Subject: Walking humanoid robot for laboratories and exhibition halls, 50 a year

Hello,

We equip research laboratories and exhibition halls with robots and write the software ourselves. We need a full-size, battery-powered humanoid robot on two legs, with working hands. We expect to take 50 a year.

Our software addresses 28 powered axes over CAN: six in each leg, seven in each arm, one at the waist and one at the neck. The fingers come on top of that. The robot should stand between 1.4 and 1.8 m tall, so that visitors meet it at eye level, and walk along aisles 1 m wide with its arms hanging. Two people must be able to handle it in its crate, so please stay under 70 kg.

It has to hold 3 kg in each hand, also while walking, and do so 550 mm out from the shoulder. It must see the floor from 1.5 m ahead up to the horizon. People should be able to read from across the room whether it is active.

It works indoors, on dry and level floors, with ordinary dust, for 1.5 hours on a charge. Our chargers are for 48 V packs. Staff must be able to change the pack without taking the robot's covers off. Visitors will touch it, so no cable may hang where a sleeve can catch.

A stop button on the robot and a radio stop must both cut all drive power within 5 seconds, but the robot has to get down low first. Every site has an overhead hoist, which may be used to start and park it.

We are aiming at a build cost of 45,000 euros each. How and where you have things made is up to you.

Regards,
Purchasing, robot systems

## Design

## What one leg and one hand must carry

I budget 55 kg. The pieces, added up, come to about 62 kg (an estimate, to be weighed), so I check the joints at 62 + 6 kg of payload: 68 × 9.81 = 667 N.

- **Standing on one leg:** the hip's centre is 188 mm from the middle, so roll needs 667 × 0.188 = 125 N m.
- **Knee bent 30°, walking:** the lever is 92 mm, which gives 61 N m. At 65° it is 191 mm and 127 N m.
- **Push-off:** the sole ends 168 mm before the ankle. With 1.2 for dynamics, 667 × 0.168 × 1.2 = 134 N m.
- **Arm straight out:** the load sits 250 + 385 = 635 mm from the shoulder. 30 N × 0.635 = 19 N m, and the arm's own 5.5 kg at about 0.3 m adds 16, so 35 N m.

## Choices that shape the robot

| Question | Chosen | Alternative, and why it loses |
|---|---|---|
| Joint drives | Four diameters of one module: 114, 100, 80 and 52 mm | One size for all: 28 × 2.2 kg = 62 kg of modules alone |
| Hips | Pitch modules back to back across the pelvis | Narrower hips would cut the roll torque, but even with caps touching the legs stand 2 × (87.6 + 73) = 321 mm apart. The 1 m aisle allows 376, with room for leads |
| Ankle | Two small modules in the shin, with rods | Drives at the ankle: 134 N m of pitch takes a large module and roll at least a small one, 3.1 kg at the ankle, against 1.7 kg higher up |
| Leads | Through hollow joints | Outside loops catch sleeves |
| Fingers | A small screw drive each | Servos at the knuckles: a quarter of the load, 7.5 N at 38 mm, is 0.29 N m, over the 0.2 that an 8 mm servo is rated for |
| Covers | Printed | Moulded: 30 painted shapes would each need a tool, for 50 robots a year |

## One module, 28 times

Each module stacks a crossed roller bearing, reducer, frameless motor, two absolute encoders and drive board round a hollow shaft. The shoulders use the 80 mm module with a 6 mm longer motor. Its flange, bearing ring, end shield, board and cap stay common, which serves the cost aim.

Rated torque is motor times ratio, less losses. At the knee, 3 × 25 = 75 N m leaves 65. At the hip roll, 3 × 43 = 129 leaves 113, and the reducer limits the peak to 240.

| Axis | Needed, N m | Rated / peak, N m |
|---|---|---|
| Hip pitch, both arms out, on two feet | 35 each | 65 / 205 |
| Hip roll, on one leg | 125 | 113 / 240 |
| Knee, bent 30° / 65° | 61 / 127 | 65 / 205 |
| Ankle pitch, two cranks | 134, brief | 56 / 148 |
| Ankle roll, weight on the sole's edge | 667 × 0.069 = 46 | 78 / 207 |
| Shoulder pitch and roll | 35 | 38 / 74 |
| Elbow | 12, plus the forearm | 20 / 56 |
| Wrist pitch | 5.0, plus the hand | 6.5 / 11 |
| Hip yaw, on one leg, thigh 15° forward | 125 × sin 15° = 32 | 38 / 125 |
| Waist | inertia only, to be tested | 38 / 125 |
| Arm yaw, forearm level | 12, plus the forearm | 20 / 56 |
| Wrist yaw | 3.3, plus the hand | 6.5 / 11 |
| Wrist roll, forearm level, wrist bent 45° | about 4, plus the hand | 6.5 / 11 |
| Neck | inertia only, to be tested | 6.5 / 11 |

There are no brakes. The hoist holds the robot while it is started and parked, by two M8 eye bolts in the neck deck. If the power fails on a taut line, the weight comes on suddenly and counts double: 2 × 667 = 1,334 N, or 136 kg, which the hoist must be good for. A spreader bar 254 mm wide keeps both lines plumb and gives each eye half, 68 kg, where DIN 580 allows 140. The deck's edge is 14 mm wide and 10 thick, and spans 150 mm between its screws: 667 × 150 / 4 / 233 mm³ = 107 MPa, against 240 for 6061-T6. Under the eyes the deck is solid, because a window there would leave 11 mm of metal for a thread 13 mm long. Eye bolts and bar come in the crate.

## Forks with a second bearing

Hip roll, shoulder roll, elbow and knee each sit in a fork, with the module on one side and a ball bearing on a steel stub axle on the other. At the hip the two bearings are 101.5 mm apart, so a pitch peak of 205 N m becomes a couple of 2.0 kN instead of tilting one thin bearing. The far bearing floats on its stub, because the crossed rollers already locate the fork. At hip and shoulder the rear cheek comes off, so the module goes straight in with its leads on.

## Ankle rods and foot

Cranks of 40 mm drive rods 240 and 150 mm long between ball centres, down to a shaft 40 mm behind the ankle. A crank's peak of 74 N m puts 74 / 0.04 = 1,850 N into its rod with the foot level, and 1,850 / cos 48° = 2,770 N at the end of the crank's travel. The shaft is 20 mm thick at its seat, and the ball stands 37 mm outside that: 1,850 × 37 / 785 mm³ = 87 MPa, or 130 MPa at the end of travel. It tapers toward the balls, where the bending is less.

Equal strokes pitch the foot and opposite strokes roll it. A cross in four 6203 bearings carries both axes. With both rods at their peak and 800 N on the toe, each bearing sees (2 × 2,770 + 800) / 2 = 3.2 kN, against 4.75 static. Under the posts the foot plate has a spine 20 mm deep, which takes the bending of push-off.

## Hands that hang on

The 3 kg hangs in four hooked fingers. Each drive gives 50 N on a lever of at least 10 mm, or 0.5 N m, against the 0.29 needed with the hand hanging. With the arm out level, the load lies in the upturned palm. A rocker link bends the second joint along with the first. The thumb carries less and makes do with two servos.

## Materials and processes at 50 a year

| Pieces | Material | Process, and what it asks of the shape |
|---|---|---|
| Brackets, forks, shin plates, ankle, foot plate | 7075-T6 | Milled; windows with cutter-sized corners |
| Waist column, shoulder housings, decks, shelves | 6061-T6 | Milled |
| Torso plates, power tray | 6061-T6 | Laser-cut flat trusses, holes drilled after |
| Module housings, end shields, cable sleeves | 6061-T6 | Turned; shields and all but the smallest housings also milled |
| Module flanges, bearing rings, rotor shafts | 7075-T6 | Turned, then milled |
| Stub axles, journals, foot shafts, cranks | 42CrMo4 | Turned; cranks milled |
| Push rods, rocker links, tail pins | 304 | Cut from rod; links laser-cut |
| Covers, hands, head frame, light band | PA12 | Powder-printed; cover walls of 2 mm, 3 at the elbow, with screw bosses |
| Visor | Resin | Printed and polished |
| Soles | Natural rubber | Laser-cut sheet |

Bought parts include reducers, motors, bearings, encoder discs, rod ends, finger drives, thumb servos, battery, computers and camera.

## Power, leads and stopping

A 48 V, 15 Ah pack holds 720 Wh. At an estimated average of 450 W that lasts 1.6 hours, or 684 / 450 = 1.52 with 5% kept back. A pack run flat would drop the robot, so at 5% the motion computer makes it crouch and switches the drives off. That leaves 36 Wh, and 2 s at the pack's 100 A take 2.7. The computer goes by the pack's voltage; what it reads at 5% under load must be measured. Each limb is one chain of two power cores and a CAN pair, running from board to board. The waist module has a 20 mm bore, because both legs' leads pass it with their plugs on; the large module's 12 mm bore would stop a plug 16 mm wide.

When either stop opens, the robot crouches. Two contactors in series drop out after 2 and 3 seconds, each on its own timer.

## Building and servicing it

Modules are built and tested on the bench with their leads soldered on, so only plugs are mated on the robot. The torso goes together first, then head, legs and arms. Shin and foot hang in the thigh's fork as one unit. The battery slides in from behind onto a keyed dock and is held by two screws.

## Against the brief

| Target | Verdict |
|---|---|
| 28 axes, CAN | Met |
| 1.4 to 1.8 m tall | Met, 1.60 m |
| 1 m aisle | Met standing, about 825 mm over the elbow covers. Not shown for walking: 87 mm a side is left for sway, and a gait that keeps within it must be worked out |
| Under 70 kg | To be tested; estimate 62 kg, 7 over my own budget |
| 3 kg a hand at 550 mm | Met on two feet with the palm up: 30 × 0.55 + 16 = 32.5 of 38 N m at the shoulder, with the arm's mass estimated |
| The same while walking | To be tested; hip roll exceeds its rating while one leg carries all, 125 N m against 113, so its heating over a stride must be worked out first |
| Floor from 1.5 m to the horizon | To be tested; tilted 25° down, the camera needs a 50° vertical field, which its order must specify |
| State visible across the room | Missed as yet; the face has a lit band, but nothing in the model switches it with the drive power. That must be added, then judged from across the room |
| 1.5 hours at 48 V | To be tested; 1.52 hours worked out with a new pack, down to 5% charge. Ageing eats that margin, so the pack must grow or the draw drop |
| 48 V chargers | To be asked; the pack's 13 cells in series charge to 54.6 V, which the chargers must match |
| Pack changed with covers on | Met; it comes out through the rear cover after two screws |
| No hanging cables | Met on the limbs, where leads run inside joints and covers. The thumb's two leads cross its hinge uncovered and need a guard |
| Visitors touch it | Missed while it stands free, as it could fall on them; pinching at the joints has yet to be assessed |
| Indoor dust | To be tested; the modules have dust seals only, and the ball bearings in forks and ankles are listed without any, so sealed ones must be ordered |
| Power off within 5 s, low first | Cut after 2 s by design, or 3 s if one contactor sticks; the crouch is to be tested |
| 45,000 euros | Not costed; quotes must settle it before release. Shared modules, laser-cut torso plates and printed covers serve it |

Limits and open points:
- Long one-legged stands with a load are cut short: the controller puts the other foot down before the hip roll's winding, read by its thermistor, reaches its rated temperature.
- A blown main fuse, or a pack that cuts out, lets the robot fall on whoever is beside it. With its arms up it reaches 2.05 m from the floor, and it can tip over toes 0.18 m ahead. So the handbook lets people come within 2.5 m only while a taut hoist line holds it, and it can't walk free among visitors. For that it would need at least a second supply to carry the crouch, which has still to be worked out and isn't in the model. This stays open, and the buyer must be asked whether showing it on the hoist will do until then.
- At full ankle roll only 15° of pitch is left.
- Some joint ranges overlap other limbs, so the controller must keep them apart.
- The contactors' transistors carry up to 100 A for a second. Their temperature and the soft start must be measured on the first board.

design.py (build123d, millimetres) builds the pieces and their assembly, and ends with product, the parts list, where each made piece names the folder of its shop programs. Its other words: bodies: what moves as one, the first standing still; joins: how the copies of a body hold; joints: a tree, each at 0 in the pose drawn; loops: pins that close a linkage; couples: gears, screws, belts and cables; cables: drawn only; order: each copy with the way it comes from, and how far; show: about six seconds of the product at work; yearly: how many are made in a year; spec: the ratings, loads, sizes and flows of such a product; drives: what moves each axis; tools: tool points with their payload; balances: it walks, flies, swims or balances; tolerances: datums, sizes and fits that matter, by piece. Part 1 of 4:

FILE: design.py
"""Full-size electric humanoid: 28 axes on joint modules of four diameters, milled aluminium frames, printed covers."""
import contextlib
import copy
import functools
import math
from types import SimpleNamespace as Sizes

from build123d import *


# ---------------------------------------------------------------- Skeleton
# The robot faces -y. Limbs are drawn for its left side (+x): x outward, z up along the limb, origin on the joint.
HEIGHT = 1600
LEG_X, ANKLE_Z, SHIN, THIGH = 188, 95, 360, 350
KNEE_Z = ANKLE_Z + SHIN
HIP_Z = KNEE_Z + THIGH
HIP_FLANGE, HIP_YAW_DROP = 73, 183  # from the hip centre to the pitch and yaw flanges
WAIST_Z, NECK_Z = 880, 1352  # output flanges
SHOULDER_X, SHOULDER_Z, SHOULDER_CANT = 293, 1257, 6.5
SHOULDER_FLANGE, ARM_YAW_DROP, UPPER_ARM = 81, 188, 250
ELBOW_BEND = 36
WRIST_ROLL, WRIST_PITCH, WRIST_YAW, KNUCKLE = 128, 219, 281, 429  # from the elbow

# ---------------------------------------------------------------- Outside
WALL, SEAM, EDGE = 2, 0.2, 4  # covers: wall, half the gap between halves, edge radius
LIMB_W = 145
THIGH_D, ARM_FRONT, ARM_BACK = 150, 63, 65  # depths
HIP_COVER_DROP, HIP_RELIEF, ARM_COVER_DROP = 182, 94, 183
ARM_RELIEF = Sizes(d=151, drop=14, half=56, top=48)  # in the arm cover's inner wall: a circle so far under the shoulder, cut off at the sides and on top
HIP_BAND = Sizes(r=82, start=68, end=140, y=(60.5, 72))  # raised band behind the arch, degrees from +x
ARM_BAND = Sizes(r=80, start=78, end=148, y=(38, 58))
HIP_PAD = (32, 12, 87)  # flat pad on the band: width, depth, height over the hip
THIGH_COVER = (-27, 164)  # from the knee
KNEE_ROUND, KNEE_GAP, KNEE_WEDGE = 60, 3, 62  # side discs; the backs are cut away at this angle
KNEE_GUARD = (67.5, 30)  # on the shin, behind the knee's gap: half width, degrees over the axis
KNEE_CAP, KNEE_DUCT = (58, 11), (46, 130, 6)  # radius, height; width, length, height
SHIN_STEPS = [(143, 140, -38, -237), (137, 132, -237, -281), (131, 124, -281, -317)]  # width, depth, top, bottom
ANKLE_TAB = (18, 6)  # half width, reach under the ankle
HEEL_SKIRT = (36, 6)  # shuts the fork behind the ankle: half width, end over the ankle
KNEE_SEAMS, SCORE = (-9, 94), (1.5, 0.8)  # across the knee's cap and its duct; width and depth of a seam line
KNEE_RAMP = (50, 72)  # the duct blends into the cap between these heights
COVER_LIP = 3  # the arched covers' lower rims roll in so far
FOOT_TOE, FOOT_HEEL, FOOT_W, FOOT_R = 175, 75, 152, 28
FOOT_ROWS = [(3, 4), (20, 0), (34, 0.5), (48, 3), (58, 7), (63, 11)]  # height, inset
FOOT_RIM, FOOT_DECK = 7, 55
PELVIS_FRONT = [(82, 700), (88, 753), (106, 885)]  # half width, height
PELVIS_SIDE = [(54, 700), (90, 753), (80, 885)]  # half depth, height
CHEST_FRONT = [(115, 913), (141, 1148), (161, 1156), (184, 1336), (140, 1362)]
CHEST_SIDE = [(110, 913), (110, 1259), (86, 1362)]
FLANK_T, FLANK_D, FLANK_RIBS, FLANK_RIB = 12.5, 150, 20, 3.5  # panel thickness, depth, ribs and their radius
MICROPHONES, MICROPHONE_Z = (32, 63, 95), 1344
WAIST_D, NECK_D, SHOULDER_D, HIP_D, ELBOW_D = 128, 144, 145, 120, 100
HELMET = [(108, 1389), (113.5, 1422), (117, 1465), (115, 1495), (106, 1531), (91, 1558), (68, 1580), (36, 1595), (0, HEIGHT)]
BROW, BEZEL = 1509, (3, 0.8)  # a ledge round the face: width, depth
EARS = Sizes(y=(-28, -6), z=1469, w=1.5, pitch=5, count=6)  # slits in each side of the helmet
FACE = [(98, BROW), (99, 1485), (96, 1452), (90, 1428), (80, 1408), (62, 1399), (0, 1396)]  # outer edge of the light band
VISOR = [(80, BROW), (80.5, 1485), (78, 1453), (71, 1429), (60, 1411), (44, 1403), (0, 1400.5)]  # its inner edge
ELBOW_COVER = Sizes(w=154, r=60, length=119, bar=7, wall=3, back=62, hood=86)
FOREARM_COVER = Sizes(w=133, d=106, start=140, end=WRIST_PITCH, collar=WRIST_ROLL)
WRIST_STEPS = [(112, 82, 214, 241), (92, 68, 241, 266)]  # width, depth, from, to

# ---------------------------------------------------------------- Fasteners and fits
# Machine screws are blackened alloy steel, set with medium threadlocker, which the joins leave out
PITCH = {1.6: 0.35, 2: 0.4, 2.5: 0.45, 3: 0.5, 4: 0.7, 5: 0.8, 6: 1, 8: 1.25}
CLEARANCE = {1.6: 1.8, 2: 2.4, 2.5: 2.9, 3: 3.4, 4: 4.5, 5: 5.5, 6: 6.6, 8: 9}  # ISO 273
HEAD = {1.6: 3, 2: 3.8, 2.5: 4.5, 3: 5.5, 4: 7, 5: 8.5, 6: 10, 8: 13}  # ISO 4762
COUNTERBORE = {1.6: 3.4, 2: 4.3, 2.5: 5, 3: 6, 4: 8, 5: 9.5, 6: 11}
HEX_KEY = {1.6: 1.5, 2: 1.5, 2.5: 2, 3: 2.5, 4: 3, 5: 4, 6: 5, 8: 6}
LENGTHS = (4, 5, 6, 8, 10, 12, 16, 20, 25, 30, 35, 40)
SLIP, TIGHT, SEAT, BOND = 0.04, 0.05, 0.01, 0.06  # on the diameter: pilots, press fits, bearing journals and seats, glued seats
DOWEL_FIT = 0.02  # reamed so much under in a flange, and over in a link
DOWEL_PLACE, PILOT_PLACE = 0.02, 0.03  # zones that their axes stay in, where a position is stated
DOWEL_SLOT = 0.4  # a reducer's dowel slots are so much longer than wide
LEAD = 0.5  # lead-in chamfer
NIP = 0.15  # left open beside a crossed roller bearing, so that the screws clamp its rings at any width within tolerance
BOARD_T, CABLE_LIFT = 1.6, 7.8  # a cable lies so high over a drive board


def polar(r, degrees):
    return r * math.cos(math.radians(degrees)), r * math.sin(math.radians(degrees))


# ---------------------------------------------------------------- Joint modules
class Module(Sizes):
    """A joint module: origin in the face of its output flange, z out of it. Circles of screws are (diameter, thread, count)."""

    def __init__(self, **sizes):
        super().__init__(**{"family": sizes["name"], "gearset": sizes["name"], "longer": 0} | sizes)
        self.sizes = sizes
        self.face = -self.proud  # the face that the link holds
        self.plate = self.proud - 1
        self.bearing_z = self.face - 1.5
        self.gear_z = self.bearing_z - self.bearing[2]
        self.ring_end = self.gear_z - self.register
        self.housing_z = self.ring_end - self.gear_flange
        self.wall_z = self.gear_z - self.gear_l - 0.5
        self.motor_z = self.wall_z - 1 - self.rotor_bearing[2]
        self.stack_z = self.motor_z - 1 - self.winding
        self.shield_z = self.stack_z - self.stator[2] - self.winding - 1
        self.housing_end = self.shield_z - self.register
        self.shield_end = self.shield_z - self.rotor_bearing[2] - 1
        self.board_z = self.shield_end - 3
        self.end = self.board_z - BOARD_T - self.drive.room - self.drive.wall
        # Where the motor's three leads and its thermistor's meet the board
        *self.terminals, self.thermistor = (polar(self.drive.pads, a) for a in ((30, 150, 210, 330) if self.d > 60 else (45, 135, 225, 315)))
        self.posts = [polar(self.drive.posts[0] / 2, a) for a in ((60, 120, 240, 300) if self.d > 60 else (0, 180))]
        self.flats = self.sun[0] - (1 if self.d > 60 else 0.6)  # across the two flats that clock the reducer's input, which is bonded on
        self.mount_pin = (self.dowel[0], round(self.face - self.housing_z) + 2 * (5 if self.d > 60 else 3))  # as far into the link as into the housing
        self.gears = [f"{self.gearset} {part}" for part in GEARS[self.gearing]]
        self.race = self.hub + (3 if self.d > 60 else 1.5)  # where the bearing's rings part


GEARS = {"two-stage planetary": ("ring gear", "planet carrier", "sun gear"), "cycloidal": ("ring gear", "planet carrier", "eccentric"), "strain wave": ("circular spline", "flexspline", "wave generator")}
# leads: from the axis to the bus leads' pads; disc, track, poles: the encoder discs' outside, the radius at which they are read, and their pole pairs; plug: a mated bus plug's length, width and height
# lands: x and diameter of the holes for a bus lead's cores; tap: x, side and diameter of the one behind the board's fuse
LEG_DRIVE = Sizes(name="Leg", bus="Leg", d=100, board=96, bore=17, posts=(78, 2.5), room=5.5, wall=1.5, slot=18, leads=38, pads=35, wire=3, sleeve=(14, 12), shaft_bore=15, cable=5.5,
                  disc=34, track=13.5, poles=32, plug=(26, 16, 8.5), amps=40, lands=(3, 3), tap=(8, -1, 2.15))
# The waist passes both legs' leads, and a lead's plug beside the other lead
YAW_DRIVE = Sizes(**vars(LEG_DRIVE) | dict(name="Yaw", bore=25, sleeve=(22, 20), shaft_bore=23, disc=57, track=24.3, poles=64, tap=None))
ARM_DRIVE = Sizes(name="Arm", bus="Arm", d=80, board=76, bore=13, posts=(62, 2.5), room=5.5, wall=1.5, slot=18, leads=28, pads=27.5, wire=1.75, sleeve=(10, 8), shaft_bore=11, cable=4,
                  disc=29, track=11.2, poles=32, plug=(22, 14.5, 5.5), amps=15, lands=(2.4, 2.15), tap=(7.4, 1, 1.6))
MINI_DRIVE = Sizes(name="Mini", bus="Mini", d=52, board=49, bore=8, posts=(38, 2), room=4.5, wall=1.2, slot=12, leads=18, pads=17, wire=0.85, sleeve=(6, 5), shaft_bore=7, cable=3,
                   disc=29, track=11.2, poles=32, plug=(20, 12, 5), amps=7, lands=(2, 1.6), tap=None)
# bearing, rotor_bearing: bore, outside, width; stator: outside, bore, stack; grams: output bearing, reducer, stator, magnet ring
LARGE = Module(name="Large", d=114, proud=9, pilot=50, output=(70, 6, 8), dowel=(5, 12), hub=84, seal=90, spigot=94, mount=(105, 4, 8), small=3,
               bearing=(80, 96, 8), bearing_code="RA8008", register=2, gear_flange=2.5, gear_l=21, carrier=(36, 5, 6), boss=58, sun=(18, 26), gearing="two-stage planetary", ratio=25,
               stator=(94, 66, 18), winding=3, magnet_bore=56, rotor_bearing=(20, 27, 4), rotor_code="6704", fins=5, vents=(56, 22), lead=3, drive=LEG_DRIVE,
               grams=(110, 620, 400, 110), motor="3 N m rated, 9.2 peak, 55 A", rated=65, peak=205, speed=600)
MEDIUM = Module(name="Medium", d=100, proud=9, pilot=46, output=(60, 5, 8), dowel=(4, 10), hub=74, seal=80, spigot=84, mount=(93, 3, 8), small=2.5,
                bearing=(70, 86, 8), bearing_code="RA7008", register=2, gear_flange=2.5, gear_l=16, carrier=(34, 4, 6), boss=46, sun=(28, 36), gearing="cycloidal", ratio=25,
                stator=(85, 60, 13), winding=3, magnet_bore=51, rotor_bearing=(30, 37, 4), rotor_code="6706", fins=3, vents=(62, 16), lead=3, drive=YAW_DRIVE,
                grams=(100, 390, 250, 70), motor="1.7 N m rated, 5.6 peak, 35 A", rated=38, peak=125, speed=600)
SMALL = Module(name="Small", d=80, proud=8, pilot=30, output=(44, 4, 6), dowel=(3, 8), hub=54, seal=60, spigot=64, mount=(73, 3, 6), small=2.5,
               bearing=(50, 66, 8), bearing_code="RA5008", register=2, gear_flange=2.5, gear_l=14, carrier=(21, 3, 4), boss=34, sun=(14, 19), gearing="cycloidal", ratio=30,
               stator=(68, 47, 10), winding=2.5, magnet_bore=40, rotor_bearing=(15, 21, 4), rotor_code="6702", fins=2, vents=(43, 16), lead=2.4, drive=ARM_DRIVE,
               grams=(80, 200, 135, 35), motor="0.75 N m rated, 2.1 peak, 18 A", rated=20, peak=56, speed=700)
MINI = Module(name="Mini", d=52, proud=6, pilot=20, output=(26, 2.5, 4), dowel=(2.5, 6), hub=33, seal=37, spigot=40, mount=(46.5, 2, 4), small=1.6,
              bearing=(30, 41, 5), bearing_code="RAU3005", register=1.5, gear_flange=2, gear_l=9, carrier=(13.5, 2, 3), boss=19, sun=(9, 24), gearing="strain wave", ratio=100,
              stator=(38, 24, 6), winding=2, magnet_bore=18, rotor_bearing=(10, 15, 3), rotor_code="6700", fins=2, vents=(29.5, 7), lead=1.5, drive=MINI_DRIVE,
              grams=(14, 55, 42, 9), motor="0.1 N m rated, 0.3 peak, 5 A", rated=6.5, peak=11, speed=500)
# The shoulders' module is the small one with a longer motor and a higher ratio; flange, bearing ring, end shield, board and cap are the same.
LONG = Module(**SMALL.sizes | dict(name="Long", family="Small", longer=6, stator=(68, 47, 16), ratio=36, fins=3,
                                   grams=(80, 200, 205, 55), motor="1.2 N m rated, 2.3 peak, 18 A", rated=38, peak=74, speed=540))
HIP_ROLL = Module(**LARGE.sizes | dict(gearset="Hip roll", gearing="cycloidal", ratio=43, rated=113, peak=240, speed=345))
CALF = Module(**SMALL.sizes | dict(gearset="Ankle", ratio=43, rated=28, peak=74, speed=485))
MODULES = (LARGE, MEDIUM, SMALL, LONG, MINI)
ONWARD = {"elbow": MINI_DRIVE.cable, "wrist yaw": 2.4, "upper crank": 0, "lower crank": 0}  # across what passes a sleeve, where that isn't the board's own cable
BUNDLES = {"waist": 19, "neck": 4.6}  # the clear bore for cables that pass straight through
PILOT_H, SEAL_T, AIR_GAP, FIN, FIN_GAP, POST_D, PARTITION = 3, 3, 0.6, 1.5, 4, 6, 2
# A disc's face stands 0.4 from its sensor, which is 0.9 high. Both discs are bonded on by steel hubs: the rotor's butts on its bearing, the output's reaches down through the board.
# hub: its wall; seat: the sleeve's end, over the board; lip: of the output's disc, which stops on that end
ENCODER = Sizes(t=1.4, lift=1.3, hub=0.7, seat=1.4, lip=0.5)
LINER, SLEEVE_EDGE = 0.4, 0.2  # wall of the nylon liner in a sleeve's rear mouth; the sleeve's lead-ins
WAVE_ROOM, FLOAT = 0.8, 0.02  # a wave washer behind the rear rotor bearing, whose outer ring slides in its seat
# In the rotor's tail, it steadies the cable sleeve. It is drawn free, and pressed in on a sizing mandrel to 0.03 over: 0.09 of play on the turned sleeve
BUSH = Sizes(wall=1, length=4, over=0.08)


# ---------------------------------------------------------------- Drawing aids
CUT, KEEP = Mode.SUBTRACT, Mode.INTERSECT
HIGH = (Align.CENTER, Align.CENTER, Align.MAX)
FRONT = Plane((0, 0, 0), x_dir=(1, 0, 0), z_dir=(0, -1, 0))  # sketch in x, z


def circle_of(d, count, start=0):
    return [polar(d / 2, start + 360 * k / count) for k in range(count)]


def both_sides(half):
    """A symmetric outline from its right half, bottom to top."""
    return [*half, *((-x, z) for x, z in half[::-1] if x)]


def between(rows, at):
    """The first value of rows (value, place) at a place between two of them."""
    (a, p), (b, q) = next(pair for pair in zip(rows, rows[1:]) if min(pair[0][1], pair[1][1]) <= at <= max(pair[0][1], pair[1][1]))
    return a + (b - a) * (at - p) / (q - p)


def inset(points, by):
    """A counter-clockwise polygon with every side moved inward."""
    out = []
    for a, b, c in zip(points[-1:] + points[:-1], points, points[1:] + points[:1]):
        u, v = (Vector(b) - Vector(a)).normalized(), (Vector(c) - Vector(b)).normalized()
        move = Vector(-u.Y - v.Y, u.X + v.X) * (by / (1 + u.dot(v)))
        out.append((b[0] + move.X, b[1] + move.Y))
    return out


def polygon(points, r=0):
    with BuildSketch() as sketch:
        with BuildLine():
            FilletPolyline(*points, radius=r, close=True) if r else Polyline(*points, close=True)
        make_face()
    return sketch.sketch


def contour(*corners):
    """Lines and arcs drawn counter-clockwise round circles (x, y, r); r is 0 at a sharp corner and negative at a hollow one."""
    runs = []
    for (x, y, r), (u, v, s) in zip(corners, corners[1:] + corners[:1]):
        way = math.degrees(math.atan2(v - y, u - x) + math.asin((r - s) / math.hypot(u - x, v - y))) - 90
        runs.append((Vector(x, y) + Vector(polar(r, way)), Vector(u, v) + Vector(polar(s, way)), way))
    with BuildSketch() as sketch:
        with BuildLine():
            for (x, y, r), (_, arrive, before), (leave, end, after) in zip(corners, runs[-1:] + runs[:-1], runs):
                if (leave - arrive).length > 1e-6:
                    sweep = (after - before) % 360 - 360 * (r < 0)
                    ThreePointArc(arrive, Vector(x, y) + Vector(polar(r, before + sweep / 2)), leave)
                Line(leave, end)
        make_face()
    return sketch.sketch


def disc(d, *centres):
    with BuildSketch() as sketch:
        with Locations(*(centres or [(0, 0)])):
            Circle(d / 2)
    return sketch.sketch


def panel(u0, u1, v0, v1, r=0):
    with BuildSketch() as sketch:
        with Locations(((u0 + u1) / 2, (v0 + v1) / 2)):
            RectangleRounded(abs(u1 - u0), abs(v1 - v0), r) if r else Rectangle(abs(u1 - u0), abs(v1 - v0))
    return sketch.sketch


def along_x(sketch, a, b, mode=Mode.ADD):
    """Extrudes a sketch in y, z from x = a to b."""
    return extrude(Plane.YZ.offset(a) * sketch, b - a, dir=(1, 0, 0), mode=mode)


def along_y(sketch, a, b, mode=Mode.ADD):
    """Extrudes a sketch in x, z from y = a to b."""
    return extrude(FRONT.offset(-a) * sketch, b - a, dir=(0, 1, 0), mode=mode)


def along_z(sketch, a, b, mode=Mode.ADD):
    return extrude(Plane.XY.offset(a) * sketch, b - a, dir=(0, 0, 1), mode=mode)


def facing(way, x=0, y=0, z=0):
    """A place whose z points along an axis of the piece: "+x", "-y" and so on."""
    turn = {"+z": Rot(0, 0, 0), "-z": Rot(180, 0, 0), "+y": Rot(-90, 0, 0), "-y": Rot(90, 0, 0), "+x": Rot(0, 90, 0) * Rot(0, 0, 90), "-x": Rot(0, -90, 0) * Rot(0, 0, 90)}
    return Pos(x, y, z) * turn[way]


def drilled(places, d, depth, mode=CUT):
    """Round holes into the face that each place stands on."""
    with Locations(*places):
        Cylinder(d / 2, depth, align=HIGH, mode=mode)


def point(place, x=0, y=0, z=0):
    return (place * Pos(x, y, z)).position


def heading(place, x=0, y=0, z=1):
    return point(place, x, y, z) - place.position


def revolved(*profile, mode=Mode.ADD):
    """Turns corners (diameter, z) about z; a third number chamfers that corner."""
    corners, points = [Vector(c[0] / 2, c[1]) for c in profile], []
    for c, before, here, after in zip(profile, corners[-1:] + corners[:-1], corners, corners[1:] + corners[:1]):
        points += [here + (other - here).normalized() * c[2] for other in (before, after)] if len(c) > 2 else [here]
    return revolve(FRONT * polygon(points), Axis.Z, mode=mode)


def ring(bore, d, z0, z1, edge=0):
    broken = (edge,) if edge else ()
    return revolved((bore, z0), (d, z0, *broken), (d, z1, *broken), (bore, z1))


def on_circle(at, circle, z=0, start=None):
    """Places for a circle of screws; patterns of 4 and 8 straddle the axes."""
    d, _, count = circle
    return [at * Pos(x, y, z) for x, y in circle_of(d, count, (0 if count % 4 else 180 / count) if start is None else start)]


class Bolts:
    """A set of screws. Each place stands on the outer face of what is clamped, z outward; plate is the way from there to the tapped piece."""

    def __init__(self, m, places, plate, sink=None, kind="cap", hold=1.5):
        self.m, self.places, self.plate, self.kind = m, places, plate, kind
        self.sink = (m + 0.4 if kind == "cap" else 0) if sink is None else sink
        self.length = next(n for n in ((6.5, 9.5, 13, 16, 19) if kind == "tapping" else LENGTHS) if n >= plate - self.sink + hold * m - 1e-6)
        self.engaged = self.length + self.sink - plate

    @property
    def seats(self):
        return [p * Pos(0, 0, -self.sink) for p in self.places]

    def clear(self, at=Location()):
        """Clearance holes and room for the heads."""
        places = [at * p for p in self.places]
        m = 3 if self.kind == "tapping" else self.m
        drilled(places, CLEARANCE[m], self.plate)
        if self.kind == "countersunk":
            with Locations(*places):
                Cone(0, 1.12 * m + 0.05, 1.12 * m + 0.05, align=HIGH, mode=CUT)
        elif self.sink:
            drilled(places, COUNTERBORE[m] + (0.5 if self.sink > 2.5 * m else 0), self.sink)

    def tap(self, at=Location(), through=0, engaged=0):
        """Threads at their major diameter, with the tapping drill run on past them."""
        places = [at * p * Pos(0, 0, -self.plate) for p in self.places]
        if self.kind == "tapping":
            return drilled(places, 2.3, through or self.engaged + 1.5)
        pitch = PITCH[self.m]
        depth = through or math.ceil(2 * (engaged or self.engaged) + 3 * pitch) / 2
        drilled(places, self.m, depth)
        if not through:
            drilled(places, round(self.m - pitch, 2 if self.m < 3 else 1), depth + math.ceil(4 * pitch) / 2)


class Dowels:
    """Pins that locate a plate and take its shear, half in each piece. Places and plate as for Bolts."""

    def __init__(self, d, length, places, plate):
        self.d, self.length, self.places, self.plate = d, length, places, plate

    def clear(self):
        drilled(self.places, self.d + DOWEL_FIT, self.plate)

    def seat(self, at=Location()):
        drilled([at * p * Pos(0, 0, -self.plate) for p in self.places], self.d - DOWEL_FIT, self.length / 2 + 1)


def some(fasteners, picked):
    part = copy.copy(fasteners)
    part.places = fasteners.places[picked]
    return part


def mount_bolts(m, at=Location()):
    """Hold a module to a link: through its bearing ring and ring gear into the housing."""
    return Bolts(m.mount[1], on_circle(at, m.mount, -1), -1 - m.housing_z)


def flange_bolts(m, plate, at=Location()):
    thread = m.output[1]
    return Bolts(thread, on_circle(at, m.output, plate), plate, sink=0 if m is MINI and plate > LINK_T else None, hold=1.35)


def dowels(m, at=Location(), z=0):
    return on_circle(at, (m.output[0], 0, 2), z, 90)


def mount_dowels(m, at=Location(), z=0):
    """Through bearing ring and ring gear, into the link and the housing: they take the reducer's reaction."""
    return on_circle(at, (m.mount[0], 0, 2), z, 90)


def bored(at, d, depth, lead=LEAD):
    """A pilot bore or seat with its lead-in."""
    drilled([at], d, depth)
    if lead:
        with Locations(at):
            Cone(d / 2, d / 2 + lead, lead, align=HIGH, mode=CUT)


def mount_holes(m, at, lead=LEAD):
    """In the plate that holds a module: the H7 bore for its spigot, its screws and its dowels."""
    bored(at * facing("-z", z=m.face), m.spigot, m.plate, lead)
    Bolts(m.mount[1], mount_bolts(m, at).places, m.plate).clear()
    drilled(mount_dowels(m, at, -1), m.dowel[0] + DOWEL_FIT, m.plate)


def flange_holes(m, plate, at):
    """In the plate that a module turns: the H7 bore for its pilot, its screws and its dowels."""
    bored(at * facing("-z"), m.pilot, plate)
    flange_bolts(m, plate, at).clear()
    drilled(dowels(m, at, plate), m.dowel[0] + DOWEL_FIT, plate)


# ---------------------------------------------------------------- Standard parts
@functools.cache
def make_screw(kind, m, length):
    key = HEX_KEY.get(m, 2) if kind == "cap" else {3: 2, 8: 5}.get(m, 2)
    top = {"cap": m, "button": 0.55 * m, "countersunk": 0, "tapping": 2.4}[kind]
    head = {"cap": [(m, 0), (HEAD.get(m), 0), (HEAD.get(m), top)], "button": [(m, 0), (1.75 * m, 0), (1.75 * m, 0.08 * m), (1.5 * m, 0.25 * m), (0.8 * m, top)],
            "countersunk": [(m, -0.62 * m), (2.24 * m, 0)], "tapping": [(m, 0), (5.5, 0), (5.5, 1.4), (3.6, top)]}[kind]
    with BuildPart() as screw:
        revolved((0, -length), (m, -length, 0.1 * m), *head, (0, top))
        with BuildSketch(Plane.XY.offset(top)):
            RegularPolygon(key / 2, 6, major_radius=False)
        extrude(amount=-0.45 * m, mode=CUT)
    return screw.part


@functools.cache
def make_ring(bore, d, width):
    """A bearing's ring, a seal or a ring magnet, standing on z = 0."""
    with BuildPart() as part:
        ring(bore, d, 0, width)
    return part.part


def make_raceway(bore, d, width, outer):
    """A ring of a bearing that floats."""
    race, play = (bore, 0.04) if outer else (d, 0)
    with BuildPart() as part:
        ring(bore, d, 0, width)
        revolved((race, width / 3 - play), (race + 1, width / 3 - play), (race + 1, 2 * width / 3 + play), (race, 2 * width / 3 + play), mode=CUT if outer else Mode.ADD)
    return part.part


@functools.cache
def make_pin(d, length):
    with BuildPart() as pin:
        revolved((0, 0), (d, 0, 0.1 * d), (d, length, 0.1 * d), (0, length))
    return pin.part


@functools.cache
def make_lock_nut():
    with BuildPart() as nut:
        with BuildSketch():
            RegularPolygon(6.5, 6, major_radius=False)
            Circle(4, mode=CUT)
        extrude(amount=4)
    return nut.part


# ---------------------------------------------------------------- Pieces of a joint module
def case_bolts(m):
    """Two screws keep the module shut until a link's screws go through it."""
    return Bolts(m.small, on_circle(Location(), (m.mount[0], m.small, 2), m.face, 30 if m.mount[2] % 4 else 0), m.face - m.housing_z)


def carrier_bolts(m):
    web = PILOT_H - m.bearing_z
    return Bolts(m.carrier[1], on_circle(Location(), m.carrier, PILOT_H), web, sink=web - {5: 4, 4: 4, 3: 5, 2: 4.5}[m.carrier[1]], hold=1.2)


def carrier_dowels(m, at=Location(), z=0):
    """Between the carrier's screws: they take the torque."""
    d, _, count = m.carrier
    return on_circle(at, (d, 0, 3 if count % 4 else 4), z, 180 / count if count % 4 else 0)


def shield_bolts(m):
    return Bolts(m.small, on_circle(facing("-z", z=m.shield_end), (m.mount[0], m.small, 3), 0, 30), m.housing_end - m.shield_end, sink=0)


def cap_bolts(m):
    height = m.board_z - m.end
    return Bolts(m.drive.posts[1], [facing("-z", x, y, m.end) for x, y in m.posts], height, sink=height - BOARD_T - 2.4)


def make_output_flange(m):
    sleeve, bore = m.drive.sleeve
    with BuildPart() as flange:
        revolved((bore, PILOT_H, 1), (m.pilot - SLIP, PILOT_H, LEAD), (m.pilot - SLIP, 0), (m.hub, 0, LEAD), (m.hub, m.bearing_z),
                 (m.bearing[0] + SEAT, m.bearing_z), (m.bearing[0] + SEAT, m.gear_z + NIP, LEAD), (m.boss, m.gear_z + NIP, LEAD), (m.boss, m.bearing_z),
                 (sleeve, m.bearing_z, 0.3), (sleeve, m.bearing_z + 5), (bore, m.bearing_z + 5))
        flange_bolts(m, m.plate).tap(engaged=2 * m.output[1])
        drilled(dowels(m), m.dowel[0] - DOWEL_FIT, m.dowel[1] / 2 + 1)
        carrier_bolts(m).clear()
        drilled(carrier_dowels(m, z=PILOT_H), m.dowel[0] - DOWEL_FIT, PILOT_H - m.bearing_z)
    return flange.part


def make_bearing_ring(m):
    top, lip = m.face + SEAL_T, m.seal - 2
    with BuildPart() as part:
        revolved((m.seal, top, 0.3), (m.spigot - SLIP, top, LEAD), (m.spigot - SLIP, m.face), (m.d, m.face, 0.3), (m.d, m.ring_end + NIP, 0.3),
                 (m.bearing[1] - SEAT, m.ring_end + NIP, LEAD), (m.bearing[1] - SEAT, m.bearing_z), (lip, m.bearing_z), (lip, m.face), (m.seal, m.face))
        drilled(on_circle(Location(), m.mount, m.face), CLEARANCE[m.mount[1]], m.face - m.ring_end)
        drilled(mount_dowels(m, z=m.face), m.dowel[0] - DOWEL_FIT, m.face - m.ring_end)
        case_bolts(m).clear()
    return part.part


def fin_grooves(m):
    """Root diameter of the cooling fins, and where each groove begins."""
    start = m.housing_end + 3 * m.small + 1.5
    return max(m.bearing[1], m.stator[0]) + 4, [start + k * (FIN_GAP + FIN) for k in range(m.fins)]


def make_housing(m):
    stator, seat, lip = m.stator[0] + BOND, m.rotor_bearing[1] - SEAT, m.rotor_bearing[1] - 2
    root, grooves = fin_grooves(m)
    with BuildPart() as housing:
        revolved((m.bearing[1], m.housing_z, LEAD), (m.d, m.housing_z, 0.3), (m.d, m.housing_end, 0.3), (stator, m.housing_end, LEAD),
                 (stator, m.stack_z), (m.stator[0] - 2, m.stack_z), (m.stator[0] - 2, m.motor_z), (seat, m.motor_z, 0.3), (seat, m.wall_z - 1),
                 (lip, m.wall_z - 1), (lip, m.wall_z), (m.bearing[1], m.wall_z))
        for z in grooves:
            along_z(disc(m.d + 1) - disc(root), z, z + FIN_GAP, CUT)
        if m is not MINI:
            along_z(disc(m.stator[0] - 3) - disc(lip + 7), m.motor_z, m.wall_z - PARTITION, CUT)
        for bolts in (mount_bolts(m), case_bolts(m), shield_bolts(m)):
            bolts.tap()
        drilled(mount_dowels(m, z=m.housing_z), m.dowel[0] + DOWEL_FIT, (m.mount_pin[1] + m.housing_z - m.face) / 2 + 1)
    return housing.part


def rotor_vents(m):
    """Circle and diameter of the holes that lighten the rotor's drum."""
    collar = m.rotor_bearing[0] + 2
    return (m.magnet_bore + collar) / 2, math.floor((m.magnet_bore - collar) / 2 - 5)


def make_rotor_shaft(m):
    bore, journal, collar, drum = m.drive.shaft_bore, m.rotor_bearing[0] + SEAT, m.rotor_bearing[0] + 2, m.magnet_bore - BOND
    tip, tail, rear, bush = m.gear_z - 3, m.board_z + ENCODER.lift, m.stack_z - m.stator[2], m.drive.sleeve[0] + 2 * BUSH.wall
    disc_seat, behind = m.rotor_bearing[0] - SLIP, m.shield_end + 1 + WAVE_ROOM
    with BuildPart() as shaft:
        revolved((bore, tip), (m.sun[0] - BOND, tip, 0.3), (m.sun[0] - BOND, m.wall_z + 0.5), (journal, m.wall_z + 0.5, 0.25), (journal, m.motor_z),
                 (collar, m.motor_z), (collar, m.stack_z + 1), (drum + 2, m.stack_z + 1), (drum + 2, m.stack_z), (drum, m.stack_z), (drum, rear, LEAD),
                 (collar, rear), (collar, m.shield_z + WAVE_ROOM), (journal, m.shield_z + WAVE_ROOM), (journal, behind + 0.2), (disc_seat, behind), (disc_seat, tail, 0.3),
                 (bush, tail, 0.2), (bush, tail + BUSH.length), (bore, tail + BUSH.length))
        along_z(disc(journal) - panel(-journal, journal, (BOND - m.flats) / 2, (m.flats - BOND) / 2), m.wall_z + 0.5, tip, CUT)
        circle, d = rotor_vents(m)
        if d > 3:
            drilled(on_circle(Location(), (circle, 0, 6), m.stack_z + 1), d, m.stator[2] + 1)
    return shaft.part


def make_end_shield(m):
    seat, lip, register, hub = m.rotor_bearing[1] + FLOAT, m.rotor_bearing[1] - 2, m.stator[0], m.rotor_bearing[1] + 4
    with BuildPart() as shield:
        revolved((seat, m.shield_z + WAVE_ROOM, 0.3), (hub, m.shield_z + WAVE_ROOM), (hub, m.shield_z), (register, m.shield_z, LEAD), (register, m.housing_end),
                 (m.d, m.housing_end, 0.3), (m.d, m.shield_end), (lip, m.shield_end), (lip, m.shield_end + 1), (seat, m.shield_end + 1))
        along_z(disc(POST_D, *m.posts), m.board_z, m.shield_end)
        drilled(on_circle(Location(), (m.vents[0], 0, 4 if m is MINI else 6), m.shield_z, 45 if m is MINI else 30), m.vents[1], m.shield_z - m.shield_end)
        shield_bolts(m).clear()
        cap_bolts(m).tap(through=m.shield_z - m.board_z)
    return shield.part


def sleeve_length(m):
    return m.bearing_z + 5 - (m.board_z - BOARD_T - ENCODER.seat)


def make_cable_sleeve(m):
    """Turned to one diameter: the bonded seats in flange and disc, and the bush's journal."""
    d, bore = m.drive.sleeve
    with BuildPart() as sleeve:
        ring(bore, d - BOND, 0, sleeve_length(m), SLEEVE_EDGE)
    return sleeve.part


def make_drive_board(m):
    c = m.drive
    with BuildPart() as board:
        along_z(disc(c.board) - disc(c.bore) - disc(c.posts[1] + 0.2, *m.posts) - disc(c.wire, *((x, -y) for x, y in m.terminals)), 0, BOARD_T)
        along_z(disc(c.lands[1], *((i * c.lands[0], j * c.leads) for i in (-1, 1) for j in (-1, 1))), 0, BOARD_T, CUT)
        if c.tap:
            x, side, d = c.tap
            along_z(disc(d, (x, side * c.leads)), 0, BOARD_T, CUT)
    return board.part


def make_rotor_disc(m):
    """Origin on its magnets' face."""
    k, bore, length = ENCODER, m.rotor_bearing[0], m.shield_end + 1 + WAVE_ROOM - m.board_z - ENCODER.lift
    with BuildPart() as part:
        revolved((bore, 0), (m.drive.disc, 0), (m.drive.disc, k.t), (bore + 2 * k.hub, k.t), (bore + 2 * k.hub, length), (bore, length, 0.2))
    return part.part


def make_output_disc(c):
    """Origin on the board's top, z away from the motor. Its compound is of the kind that lets go under a puller, to free the board."""
    k, (d, bore), top = ENCODER, c.sleeve, ENCODER.lift + ENCODER.t
    hub = d + 2 * k.hub
    with BuildPart() as part:
        revolved((d, -BOARD_T, 0.2), (hub, -BOARD_T), (hub, k.lift), (c.disc, k.lift), (c.disc, top), (hub + 2, top), (hub + 2, k.seat + k.lip), (bore, k.seat + k.lip), (bore, k.seat), (d, k.seat))
    return part.part


def make_liner(c):
    """Origin on the output disc's lip: the lead bends over its flared mouth."""
    d, bore = c.sleeve
    top, clear = ENCODER.lift + ENCODER.t - ENCODER.seat - ENCODER.lip, bore - 2 * LINER
    with BuildPart() as liner:
        revolved((clear, -4), (bore + 0.06, -4), (bore + 0.06, 0), (d + 3, 0), (d + 3, top), (bore + 1, top), (clear, -LINER))
    return liner.part


def make_bus_plug(c):
    """A mated pair, lying on z = 0 with its cable along x."""
    length, w, h = c.plug
    with BuildPart() as plug:
        along_x(polygon([(-w / 2, 0), (w / 2, 0), (w / 2, h - 2), (w / 2 - 2, h), (-w / 2, h)]), 0, length)
    return plug.part


def make_module_cap(m):
    """Origin on the end shield, z away from the motor."""
    c, height = m.drive, m.shield_end - m.end
    at = facing("-z", z=m.shield_end).inverse()
    with BuildPart() as cap:
        revolved((c.bore, height), (c.d, height, 1), (c.d, 0), (c.d - 2 * c.wall, 0), (c.d - 2 * c.wall, height - c.wall), (c.bore, height - c.wall))
        along_z(disc(COUNTERBORE[c.posts[1]] + 2.5, *m.posts), 3 + BOARD_T, height - 1)
        notches = [panel(-c.slot / 2, c.slot / 2, way * (c.leads - 0.5 * c.slot), way * c.d, 2) for way in (1, -1)]
        along_z(panel(-c.cable / 2 - 1, c.cable / 2 + 1, 0, c.leads) + notches, 3 + BOARD_T, height, CUT)
        tie = (c.bore + 2 * c.leads - c.slot) / 4  # slots for the cable ties that relieve the leads
        along_z(Sketch() + [panel(x * (c.cable / 2 + 2.5), x * (c.cable / 2 + 4), y * tie - 1.5, y * tie + 1.5) for x in (-1, 1) for y in (-1, 1)], 3 + BOARD_T, height, CUT)
        along_z(disc(HEAD[m.small] + 4, *circle_of(m.mount[0], 3, 30)), 0, c.posts[1] + 1, CUT)
        cap_bolts(m).clear(at)
    return cap.part


def dowel_slots(m, places):
    """A reducer's parts are centred by their pilots. Their dowels stand in radial slots, H7 wide for m6, whose flanks take the torque without play."""
    with BuildSketch() as sketch:
        for x, y, _ in (p.position for p in places):
            with Locations((x, y)):
                SlotCenterToCenter(DOWEL_SLOT, m.dowel[0], rotation=math.degrees(math.atan2(y, x)))
    return sketch.sketch


def make_ring_gear(m):
    with BuildPart() as gear:
        ring(m.race + 1, m.bearing[1] - SLIP, m.gear_z - m.gear_l, m.gear_z, 0.3)
        ring(m.race + 1, m.d, m.housing_z, m.ring_end)
        drilled(on_circle(Location(), m.mount, m.ring_end), CLEARANCE[m.mount[1]], m.gear_flange)
        along_z(dowel_slots(m, mount_dowels(m)), m.housing_z, m.ring_end, CUT)
        case_bolts(m).clear()
    return gear.part


def make_carrier(m):
    bore, end = m.drive.shaft_bore, m.gear_z - m.gear_l
    with BuildPart() as carrier:
        revolved((bore, m.bearing_z - NIP), (m.boss - SLIP, m.bearing_z - NIP, 0.3), (m.boss - SLIP, m.gear_z), (m.race - 0.5, m.gear_z), (m.race - 0.5, end),
                 (m.sun[1] + 0.5, end), (m.sun[1] + 0.5, m.gear_z - 2.5), (bore, m.gear_z - 2.5))
        carrier_bolts(m).tap(through=m.bearing[2] + 2)
        along_z(dowel_slots(m, carrier_dowels(m)), m.bearing_z - m.dowel[1] / 2 - 1, m.bearing_z, CUT)
    return carrier.part


def make_sun(m):
    with BuildPart() as sun:
        along_z(disc(m.sun[1]) - (disc(m.sun[0]) & panel(-m.sun[0], m.sun[0], -m.flats / 2, m.flats / 2)), 0, m.gear_l - 3)
        with Locations(facing("-z")):
            Cone(m.flats / 2 - 0.1, m.sun[0] / 2 + 0.3, 1.5, align=HIGH, mode=CUT)  # leads the shaft's flats in
    return sun.part


def make_grommet(m, cable):
    """In the output flange's bore; its mouth flares to the cable's bend."""
    bore, low = m.drive.sleeve[1], m.bearing_z + 5
    with BuildPart() as grommet:
        revolved((cable, low), (bore + 0.06, low), (bore + 0.06, PILOT_H - 1), (bore + 2, PILOT_H), (bore, PILOT_H), (cable, low + 1))
    return grommet.part


def make_stator(m):
    (d, bore, stack), rear = m.stator, m.stack_z - m.stator[2]
    with BuildPart() as stator:
        ring(bore, d, rear, m.stack_z)
        ring(bore + 2, d - 4, rear - m.winding, m.stack_z + m.winding, 1)
    return stator.part


# ---------------------------------------------------------------- Limb frames
def upright(way, x=0, y=0, z=0):
    """As facing, with the place's y pointing up."""
    return facing(way, x, y, z) * Rot(0, 0, 180 * (way in ("+y", "-x")))


def truss(*triangles, rib=6, r=3.5):
    """Windows between ribs, one in each triangle."""
    turned = lambda a, b, c: [a, b, c] if (b[0] - a[0]) * (c[1] - a[1]) > (b[1] - a[1]) * (c[0] - a[0]) else [a, c, b]
    return Sketch() + [polygon(inset(turned(*t), rib / 2), r) for t in triangles]


def ribs(w, *lines):
    """Bars along rows of points."""
    return [contour((*a, w / 2), (*b, w / 2)) for line in lines for a, b in zip(line, line[1:])]


def windows(outline, rim, *solid, r=3.5):
    """What can be milled out of an outline, inside its rim and between the solid shapes, with the cutter's corners."""
    room = Face(outline.faces()[0].outer_wire().offset_2d(-rim)) if rim else outline
    for shape in solid:
        room -= shape
    return Sketch() + [Face(f.outer_wire().offset_2d(-r).offset_2d(r)) for f in room.faces() if f.area > 0.75 * r * f.outer_wire().length]


def bay(top, low, cells=1):
    """Triangles of a Warren truss between two rails, each (half width, height)."""
    upper = [(-top[0], top[1]), *((top[0] * (2 * k + 1 - cells) / cells, top[1]) for k in range(cells)), (top[0], top[1])]
    lower = [(low[0] * (2 * k - cells) / cells, low[1]) for k in range(cells + 1)]
    return [(upper[k], upper[k + 1], lower[k]) for k in range(cells + 1)] + [(lower[k], lower[k + 1], upper[k + 1]) for k in range(cells)]


STUB = Sizes(seat=18, depth=6, collar=23, bore=13, bearing=(20, 32, 7), lip=28, play=0.02)  # ball bearing 6804, on an f6 journal
REBATE = 1.5
# A bracket sits on one module's output and holds the next across it, with a stub axle behind. Its base is at -x, the held module's axis is y.
# At hip and shoulder the rear cheek comes off, so that the module goes straight in with its leads on; it is screwed and dowelled to a ledge of the base.
HIP_BRACKET = Sizes(drive=LARGE, held=HIP_ROLL, reach=HIP_FLANGE, base=10, half=42, front=43.5, rear=51, round=20, boss=0, window=(30, -36), screws=(5, (-25, -9, 9, 25)), pins=(5, 12, 36))
SHOULDER_BRACKET = Sizes(drive=LONG, held=LONG, reach=61, base=8, half=28, front=38, rear=44, round=16, boss=0, window=(20, -31), screws=(4, (-13, 0, 13)), pins=(4, 10, 22.5))
ELBOW_BRACKET = Sizes(drive=SMALL, held=SMALL, reach=UPPER_ARM - ARM_YAW_DROP, base=8, half=28, front=42, rear=53, round=28, boss=3, window=(20, -36), screws=None)
LEDGE = (14, 11)  # across the base, and along the held module
SHOULDER_RING = Sizes(d=63, length=SHOULDER_FLANGE - SHOULDER_BRACKET.reach)
for b in (HIP_BRACKET, SHOULDER_BRACKET, ELBOW_BRACKET):
    b.on = facing("+x", x=-b.reach)
    b.at = facing("-y", y=-b.front - b.held.proud)
    b.stub = facing("+y", y=b.rear + b.held.plate + b.boss)
DRUM_BOLTS = Bolts(3, [ELBOW_BRACKET.stub * Pos(0, y) for y in (-21, 21)], ELBOW_BRACKET.boss, kind="countersunk")


def ledge_bolts(b):
    m, zs = b.screws
    return Bolts(m, [facing("+y", LEDGE[0] / 2 - b.reach, b.rear + b.held.plate, z) for z in zs], b.held.plate, hold=1.45)


def ledge_dowels(b):
    d, length, z = b.pins
    return Dowels(d, length, [facing("+y", LEDGE[0] / 2 - b.reach, b.rear + b.held.plate, way * z) for way in (-1, 1)], b.held.plate)


def make_rear_cheek(b):
    heel = (LEDGE[0] if b.screws else b.base) - b.reach
    outline = contour((-b.reach, b.half, 0), (-b.reach, -b.half, 0), (heel, -b.half, 0), (0, 0, b.round), (heel, b.half, 0))
    with BuildPart() as cheek:
        along_y(outline - disc(b.window[0], (b.window[1], 0)), b.rear, b.rear + b.held.plate)
        if b.boss:
            drilled([b.stub], STUB.collar + 3, b.boss, Mode.ADD)
            DRUM_BOLTS.tap(through=b.held.plate)
        bored(b.stub, STUB.seat, b.held.plate + b.boss)
        if b.screws:
            ledge_bolts(b).clear()
            ledge_dowels(b).clear()
    return cheek.part


def make_bracket(b):
    m, inner = b.held, b.base - b.reach
    foot, flare = [(-b.reach, b.half, 0), (-b.reach, -b.half, 0)], 11
    with BuildPart() as bracket:
        along_y(panel(-b.reach, inner, -b.half, b.half), -b.front, b.rear)
        along_y(contour(*foot, (inner, -b.half - flare, -flare), (0, 0, m.d / 2 + 2), (inner, b.half + flare, -flare)), -b.front - m.plate, -b.front)
        if b.screws:
            along_y(panel(inner, LEDGE[0] - b.reach, -b.half, b.half), b.rear - LEDGE[1], b.rear)
            ledge_bolts(b).tap()
            ledge_dowels(b).seat()
        else:
            add(make_rear_cheek(b))
        mount_holes(m, b.at, lead=LEAD if b.screws else 0)
        flange_holes(b.drive, b.base, b.on)
    return bracket.part

def make_stub_axle():
    """The module's crossed roller bearing locates the fork; the far bearing floats, with its inner ring sliding on this greased journal."""
    journal, width = STUB.bearing[0] - STUB.play, STUB.bearing[2]
    with BuildPart() as stub:
        revolved((STUB.bore, -STUB.depth, 0.3), (STUB.seat + TIGHT, -STUB.depth, LEAD), (STUB.seat + TIGHT, 0), (STUB.collar, 0), (STUB.collar, 1), (journal, 1), (journal, 1 + width, LEAD), (STUB.bore, 1 + width, 0.3))
    return stub.part


def make_shoulder_ring():
    m, length = SMALL, SHOULDER_RING.length
    with BuildPart() as spacer:
        revolved((m.pilot, 0, LEAD), (SHOULDER_RING.d, 0, 1), (SHOULDER_RING.d, 9, 1), (m.hub, 9), (m.hub, length, LEAD), (m.pilot - SLIP, length), (m.pilot - SLIP, length + PILOT_H, LEAD),
                 (24, length + PILOT_H, LEAD), (24, PILOT_H + 1), (m.pilot, PILOT_H + 1))
        drilled(on_circle(Location(), m.output, length), CLEARANCE[m.output[1]], length)
        drilled(dowels(m, z=length), m.dowel[0] + DOWEL_FIT, length)
    return spacer.part


# A fork is two cheeks and a block: one cheek on a module's output, the other on the stub axle's bearing.
# In a cheek, z points outward from its inner face and -y runs to the block.
HIP_FORK = Sizes(m=LARGE, t=10, length=HIP_YAW_DROP - 1, block=16, half=50, heads=(44, 22), screws=(6, (-42, 42), 4), pins=(5, 12, 30), bays=(-22, -104, -166), covers=(-104, -152),
                 driven=upright("-y", y=-52.5), idle=upright("+y", y=60), next=MEDIUM, at=facing("-z", z=-HIP_YAW_DROP))
ARM_FORK = Sizes(m=LONG, t=8, length=ARM_YAW_DROP - 1, block=14, half=43, heads=(28, 22), screws=(5, (-35, 35), 3), pins=(4, 10, 24), bays=(-22, -106, -172), covers=(-85, -155),
                 driven=upright("-y", y=-46), idle=upright("+y", y=52), next=SMALL, at=facing("-z", z=-ARM_YAW_DROP))
THIGH_FORK = Sizes(m=LARGE, t=10, length=THIGH - HIP_YAW_DROP, block=12, half=44, heads=(44, 26), screws=(6, (-30, 0, 30), 4), pins=(5, 12, 15), bays=(-26, -100, -154), covers=(-76, -124),
                   driven=facing("-x", x=-49), idle=facing("+x", x=49) * Rot(0, 0, 180), next=None, at=facing("-z", z=THIGH - HIP_YAW_DROP))
FOREARM_FORK = Sizes(m=SMALL, t=8, length=WRIST_ROLL - 1, block=12, half=26, heads=(28, 22), screws=(4, (-20, 20), 4.4), pins=(4, 10, 9), bays=(), covers=(-104,),
                     driven=upright("-x", x=-50), idle=upright("+x", x=64), next=MINI, at=facing("-z", z=-WRIST_ROLL) * Rot(0, 0, 90))
WELL = 3  # plastic under the head of a cover's screw


def cover_bolts(spots, depth):
    return Bolts(3, spots, depth, sink=depth - WELL)


def block_bolts(f):
    m, xs, sink = f.screws
    return Bolts(m, [Pos(x, f.block / 2 - f.length, f.t) for x in xs], f.t - REBATE, sink)


def block_dowels(f):
    d, length, x = f.pins
    return Dowels(d, length, [Pos(way * x, f.block / 2 - f.length, f.t) for way in (-1, 1)], f.t - REBATE)


def edge_bolts(f):
    """In a cheek's frame: an arched cover's half is screwed to the cheek's edges."""
    return cover_bolts([facing(way, sign * LIMB_W / 2, y, f.t / 2) for way, sign in (("+x", 1), ("-x", -1)) for y in f.covers], LIMB_W / 2 - f.half)


def face_bolts(f, cheek, xs):
    """In a cheek's frame: a box cover is screwed to the cheek's outer face."""
    reach = (LIMB_W if f is THIGH_FORK else ELBOW_COVER.w) / 2 - abs(cheek.position.X)
    spots = [Pos(x, y, reach) for x in xs for y in f.covers]
    return cover_bolts(spots, reach - f.t) if reach - f.t > 6 else Bolts(3, spots, reach - f.t, kind="countersunk")


def make_cheek(f, driven):
    head, shoulder, low = f.heads[not driven], -75, -f.length
    side = [(f.half - 10, shoulder, 10)] * (head < f.half) + [(f.half - 3, low + 3, 3)]
    outline, rim = contour((0, 0, head), *((-x, y, r) for x, y, r in side), *side[::-1]), 8 if f is THIGH_FORK else 6
    room = polygon([(rim - head, 0), (rim - f.half, shoulder), (rim - f.half, low + f.block + 3), (f.half - rim, low + f.block + 3), (f.half - rim, shoulder), (head - rim, 0)])
    braces = ribs(4, *([(3 - f.half, y), (0, top), (f.half - 3, y), (3 - f.half, y)] for top, y in zip(f.bays, f.bays[1:])))
    pads = disc(12, *((way * (f.half - 6), y) for way in (-1, 1) for y in f.covers))
    with BuildPart() as cheek:
        along_z(outline, 0, f.t)
        along_z(panel(-f.half - 3, f.half + 3, low, low + f.block), 0, REBATE, CUT)
        along_z(windows(room, 0, disc(2 * head), pads, *braces) if f.bays else panel(-17, 17, -96, -head - 3, 8), 0, f.t, CUT)
        if driven:
            flange_holes(f.m, f.t, Location())
        else:
            bored(facing("-z"), STUB.bearing[1] - SEAT, STUB.bearing[2])
            drilled([facing("-z")], STUB.lip, f.t)
        block_bolts(f).clear()
        block_dowels(f).clear()
        if f in (HIP_FORK, ARM_FORK):
            edge_bolts(f).tap()
        else:
            face_bolts(f, f.driven if driven else f.idle, (6 - f.half, f.half - 6)).tap(through=f.t)
    return cheek.part


def make_block(f):
    """Between the ends of two cheeks: it holds the next module, or in the thigh sits on the last one's output."""
    a, b = point(f.driven, -f.half, 0, REBATE), point(f.idle, -f.half, 0, REBATE)
    z0, z1 = sorted(point(f.driven, y=y).Z for y in (-f.length, f.block - f.length))
    across_x = f in (THIGH_FORK, FOREARM_FORK)
    outline = panel(a.X, b.X, -f.half, f.half, 2) if across_x else panel(-f.half - 4, f.half + 4, a.Y, b.Y, 2)
    with BuildPart() as block:
        along_z(outline, z0, z1)
        if f.next:
            seat = z0 + f.next.plate
            relief, notch = f.next.d + 1, f.pins[2] - 8
            along_z(disc(relief) + (panel(-34, 44, -12, 12, 6) if across_x else panel(-notch, notch, -relief, relief) + panel(-relief, relief, 20 - f.half, f.half - 20)), seat, z1, CUT)
            mount_holes(f.next, f.at)
        else:
            flange_holes(MEDIUM, f.block, f.at)
        for cheek in (f.driven, f.idle):
            block_bolts(f).tap(cheek)
            block_dowels(f).seat(cheek)
    return block.part


# The shin: two plates and two bridges. The inner plate holds the knee module and the upper ankle module, the outer plate the stub axle and the lower one.
SHIN_PLATE = Sizes(t=8, inner=40, half=56, dish=10, pocket=(102, 86, 30), rim=5, fork=24, boss=6, waist=17, bridges=(-64.5, -290), covers=(-71, -290), knee_heads=(59, 32))
BRIDGE = Sizes(t=11, half=28, screws=20)
CRANK, RODS, ROD_X = 40, (240, 150), 56
ANKLE_BEARING = (17, 40, 12)
SHIN_PLATES = (upright("-x", x=-SHIN_PLATE.inner), upright("+x", x=SHIN_PLATE.inner))
BRIDGE_BOLTS = Bolts(5, [Pos(x, y, SHIN_PLATE.t) for y in SHIN_PLATE.bridges for x in (-BRIDGE.screws, BRIDGE.screws)], SHIN_PLATE.t)
BRIDGE_DOWELS = Dowels(5, 12, [Pos(0, y, SHIN_PLATE.t) for y in SHIN_PLATE.bridges], SHIN_PLATE.t)  # they line up the knee's and the ankle's bearings
KNEE_MODULE = Pos(0, 0, LARGE.proud) * Rot(0, 0, 180)  # in the inner plate
CALF_BOLTS = cover_bolts([facing("+y", x, SHIN_STEPS[2][1] / 2) for x in (-11, 11)], SHIN_STEPS[2][1] / 2 - BRIDGE.half)  # in a bridge


def ankle_module(k):
    """In its plate: the upper (0) or lower (1) ankle module."""
    return Pos(0, RODS[k] - SHIN, SMALL.proud - SHIN_PLATE.dish)


def shin_cover_bolts(xs):
    """In a shin plate, one set for each height."""
    halves = [SHIN_STEPS[0][0] / 2 - SHIN_PLATE.inner, SHIN_STEPS[2][0] / 2 - SHIN_PLATE.inner]
    return [cover_bolts([Pos(x, y, reach) for x in xs], reach - SHIN_PLATE.t) for y, reach in zip(SHIN_PLATE.covers, halves)]


def make_shin_plate(k):
    s, own, other = SHIN_PLATE, RODS[k] - SHIN, RODS[1 - k] - SHIN
    w, h, r = s.pocket
    corners = [(0, -SHIN, s.fork), (s.waist + 20, 30 - SHIN, -20), (max(s.half, s.knee_heads[k]) - 20, -248, 20), *[(s.half - 20, -85, 20)] * k, (0, 0, s.knee_heads[k])]
    outline, dish = contour(*corners, *((-x, y, q) for x, y, q in corners[-2:0:-1])), panel(-w / 2 - s.rim, w / 2 + s.rim, own - h / 2 - s.rim, own + h / 2 + s.rim, r + s.rim)
    bands = [panel(-s.half - 5, s.half + 5, min(y, c) - 5.5, max(y, c) + 5.5) for y, c in zip(s.bridges, s.covers)]
    braces = ribs(5, *([(x, other + 46), (-x, other - 54)] for x in (-50, 50)))
    with BuildPart() as plate:
        along_z(outline, 0, s.t)
        along_z(dish, -s.dish, 0)
        along_z(panel(-w / 2, w / 2, own - h / 2, own + h / 2, r), SMALL.plate - s.dish, s.t, CUT)
        along_z(windows(outline, 7, dish, disc(2 * s.knee_heads[k]), disc(2 * s.fork + 16, (0, -SHIN)), *bands, *braces), 0, s.t, CUT)
        along_z(Sketch() + [panel(x * 26, x * 70, 25 - SHIN, 92 - SHIN, 8) for x in (-1, 1)], s.t - 3, s.t, CUT)  # the push rod's lock nut swings in as the foot rolls
        along_z(disc(2 * s.fork, (0, -SHIN)), -s.boss, 0)
        bored(facing("-z", y=-SHIN, z=-s.boss), ANKLE_BEARING[1] - SEAT, ANKLE_BEARING[2])
        drilled([Pos(0, -SHIN, s.t)], ANKLE_BEARING[1] - 6, s.t)
        mount_holes(SMALL, ankle_module(k))
        if k:
            bored(Pos(0, 0, s.t), STUB.seat, s.t)
            along_z(panel(-STUB.seat / 2 - 1, STUB.seat / 2 + 1, -LEG_DRIVE.leads - 7, s.half, 4), 0, s.t - STUB.depth + 1, CUT)  # the knee's leads
        else:
            mount_holes(LARGE, KNEE_MODULE)
        BRIDGE_BOLTS.clear()
        BRIDGE_DOWELS.clear()
        for bolts in shin_cover_bolts((-10, 10)):
            bolts.tap(through=s.t)
    return plate.part


def make_shin_bridge():
    half, b = SHIN_PLATE.inner, BRIDGE
    with BuildPart() as bridge:
        along_z(panel(-half, half, -b.half, b.half, 2) - panel(-17, 17, -18, 18, 6) - panel(-29, 29, -12, 12, 6), -b.t / 2, b.t / 2)
        for plate in SHIN_PLATES:
            at = Pos(0, 0, -SHIN_PLATE.bridges[0]) * plate
            some(BRIDGE_BOLTS, slice(2)).tap(at)
            some(BRIDGE_DOWELS, slice(1)).seat(at)
        CALF_BOLTS.tap(through=b.half - 18)
    return bridge.part


# The ankle: origin at the centre of its cross. Rod ends are M8, with a spacer ball 16 wide.
BALL = Sizes(d=16, width=16, neck=10, eye=24, t=7, shank=13, length=36, thread=16)
CROSS = Sizes(x=SHIN_PLATE.inner - SHIN_PLATE.boss - 1, y=13, arm=22, hub=36)
# head, ring: radius and depth round the bearing; front, rear: depths; boss: behind the rear post, round the foot shaft, and its reach under the ankle; foot: height over the floor
POST = Sizes(half=19, head=23, ring=14, front=24, rear=31, boss=(9, 16), foot=24)
LUG = Sizes(x=(25, 35), y=-33, t=10, z=(-52, -16, 8), cap=(37, 6))  # stands beside the front post, on the inner side
FOOT_SHAFT = Sizes(d=20, end=14, collar=(24, 3), relief=0.8, half=ROD_X - BALL.width / 2)
JOURNAL = Sizes(seat=14, tight=0.035, depth=12, collar=21.5)  # H7/s6, and captive between the cross and its bearing
CRANK_T, ROD_THREAD = 7, 24
CRANK_H = FOOT_SHAFT.half - SHIN_PLATE.inner - ankle_module(0).position.Z
BALL_BOLTS = Bolts(8, [Pos(0, 0, BALL.width)], BALL.width, kind="button", hold=1.1)  # from the face under the ball
CROSS_ENDS = [facing(way, *at) for way, at in (("-x", (-CROSS.x, 0)), ("+x", (CROSS.x, 0)), ("-y", (0, -CROSS.y)), ("+y", (0, CROSS.y)))]
SOLE_T = 4
FOOT_PLATE = Sizes(top=16, floor=2, nose=(-64, 8), tip=(-150, 3))  # the spine's nose and tip: y, half width
LUG_BOLTS = Bolts(3, [facing("-x", -LUG.x[1], 0, z) for z in (-45, -30)], LUG.x[1] - POST.half, sink=LUG.x[1] - POST.half - 5)
POST_SPANS = [(-CROSS.y - 1 - POST.front, -CROSS.y - 1), (CROSS.y + 1, CROSS.y + 1 + POST.rear)]
POST_BOLTS = [Bolts(5, [facing("-z", x, y, SOLE_T) for x in (-12, 12) for y in (a + 6, b - 6)], POST.foot - SOLE_T, sink=9, hold=1.8) for a, b in POST_SPANS]  # in the foot
POST_DOWELS = [Dowels(5, 12, [facing("-z", 0, (a + b) / 2, SOLE_T)], POST.foot - SOLE_T) for a, b in POST_SPANS]
SHELL_BOLTS = Bolts(2.9, [facing("-z", x, y, SOLE_T) for x in (-58, 58) for y in (25 - FOOT_TOE, FOOT_HEEL - 25)], FOOT_PLATE.top - SOLE_T, sink=8, kind="tapping", hold=2.5)


def make_crank():
    with BuildPart() as crank:
        along_z(contour((0, 0, SMALL.hub / 2 + 0.5), (CRANK, 0, 9)), 0, CRANK_T)
        along_z(disc(BALL.neck + 3, (CRANK, 0)), CRANK_T, CRANK_H)
        flange_holes(SMALL, CRANK_T, Location())
        BALL_BOLTS.tap(Pos(CRANK, 0, CRANK_H), through=CRANK_H)
    return crank.part


def rod_length(k):
    return RODS[k] - 2 * (BALL.length - BALL.thread + 3)


def make_push_rod(k):
    with BuildPart() as rod:
        revolved((0, 0), (8, 0, LEAD), (8, rod_length(k), LEAD), (0, rod_length(k)))
    return rod.part


def make_rod_end():
    """Origin in the ball, the shank along -z, the bore along x."""
    with BuildPart() as end:
        along_x(contour((0, 0, BALL.eye / 2), (-4, -18, 0), (4, -18, 0)), -BALL.t / 2, BALL.t / 2)
        revolved((0, -13), (BALL.t - 0.5, -13), (BALL.shank, -18), (BALL.shank, -BALL.length), (0, -BALL.length))
        Sphere(BALL.d / 2 + 0.02, mode=CUT)
        drilled([facing("-z", z=-BALL.length)], 8, BALL.thread)
    return end.part


def make_rod_ball():
    with BuildPart() as ball:
        Sphere(BALL.d / 2)
        Cylinder(BALL.neck / 2, BALL.width)
        Cylinder(4.05, BALL.width, mode=CUT)
    return ball.part


def make_ankle_cross():
    half = CROSS.arm / 2
    arm = [(20, -half - 5.5, -5.5), (CROSS.x, -half, 0), (CROSS.x, half, 0), (20, half + 5.5, -5.5)]
    with BuildPart() as cross:
        along_y(contour(*arm, (0, 0, CROSS.hub / 2), *((-x, -z, r) for x, z, r in arm), (0, 0, CROSS.hub / 2)), -half, half)
        along_y(disc(CROSS.hub), -CROSS.y, CROSS.y)
        for end, depth in zip(CROSS_ENDS, (JOURNAL.depth + 2, JOURNAL.depth + 2, 2 * CROSS.y, 2 * CROSS.y)):
            bored(end, JOURNAL.seat, depth)
    return cross.part
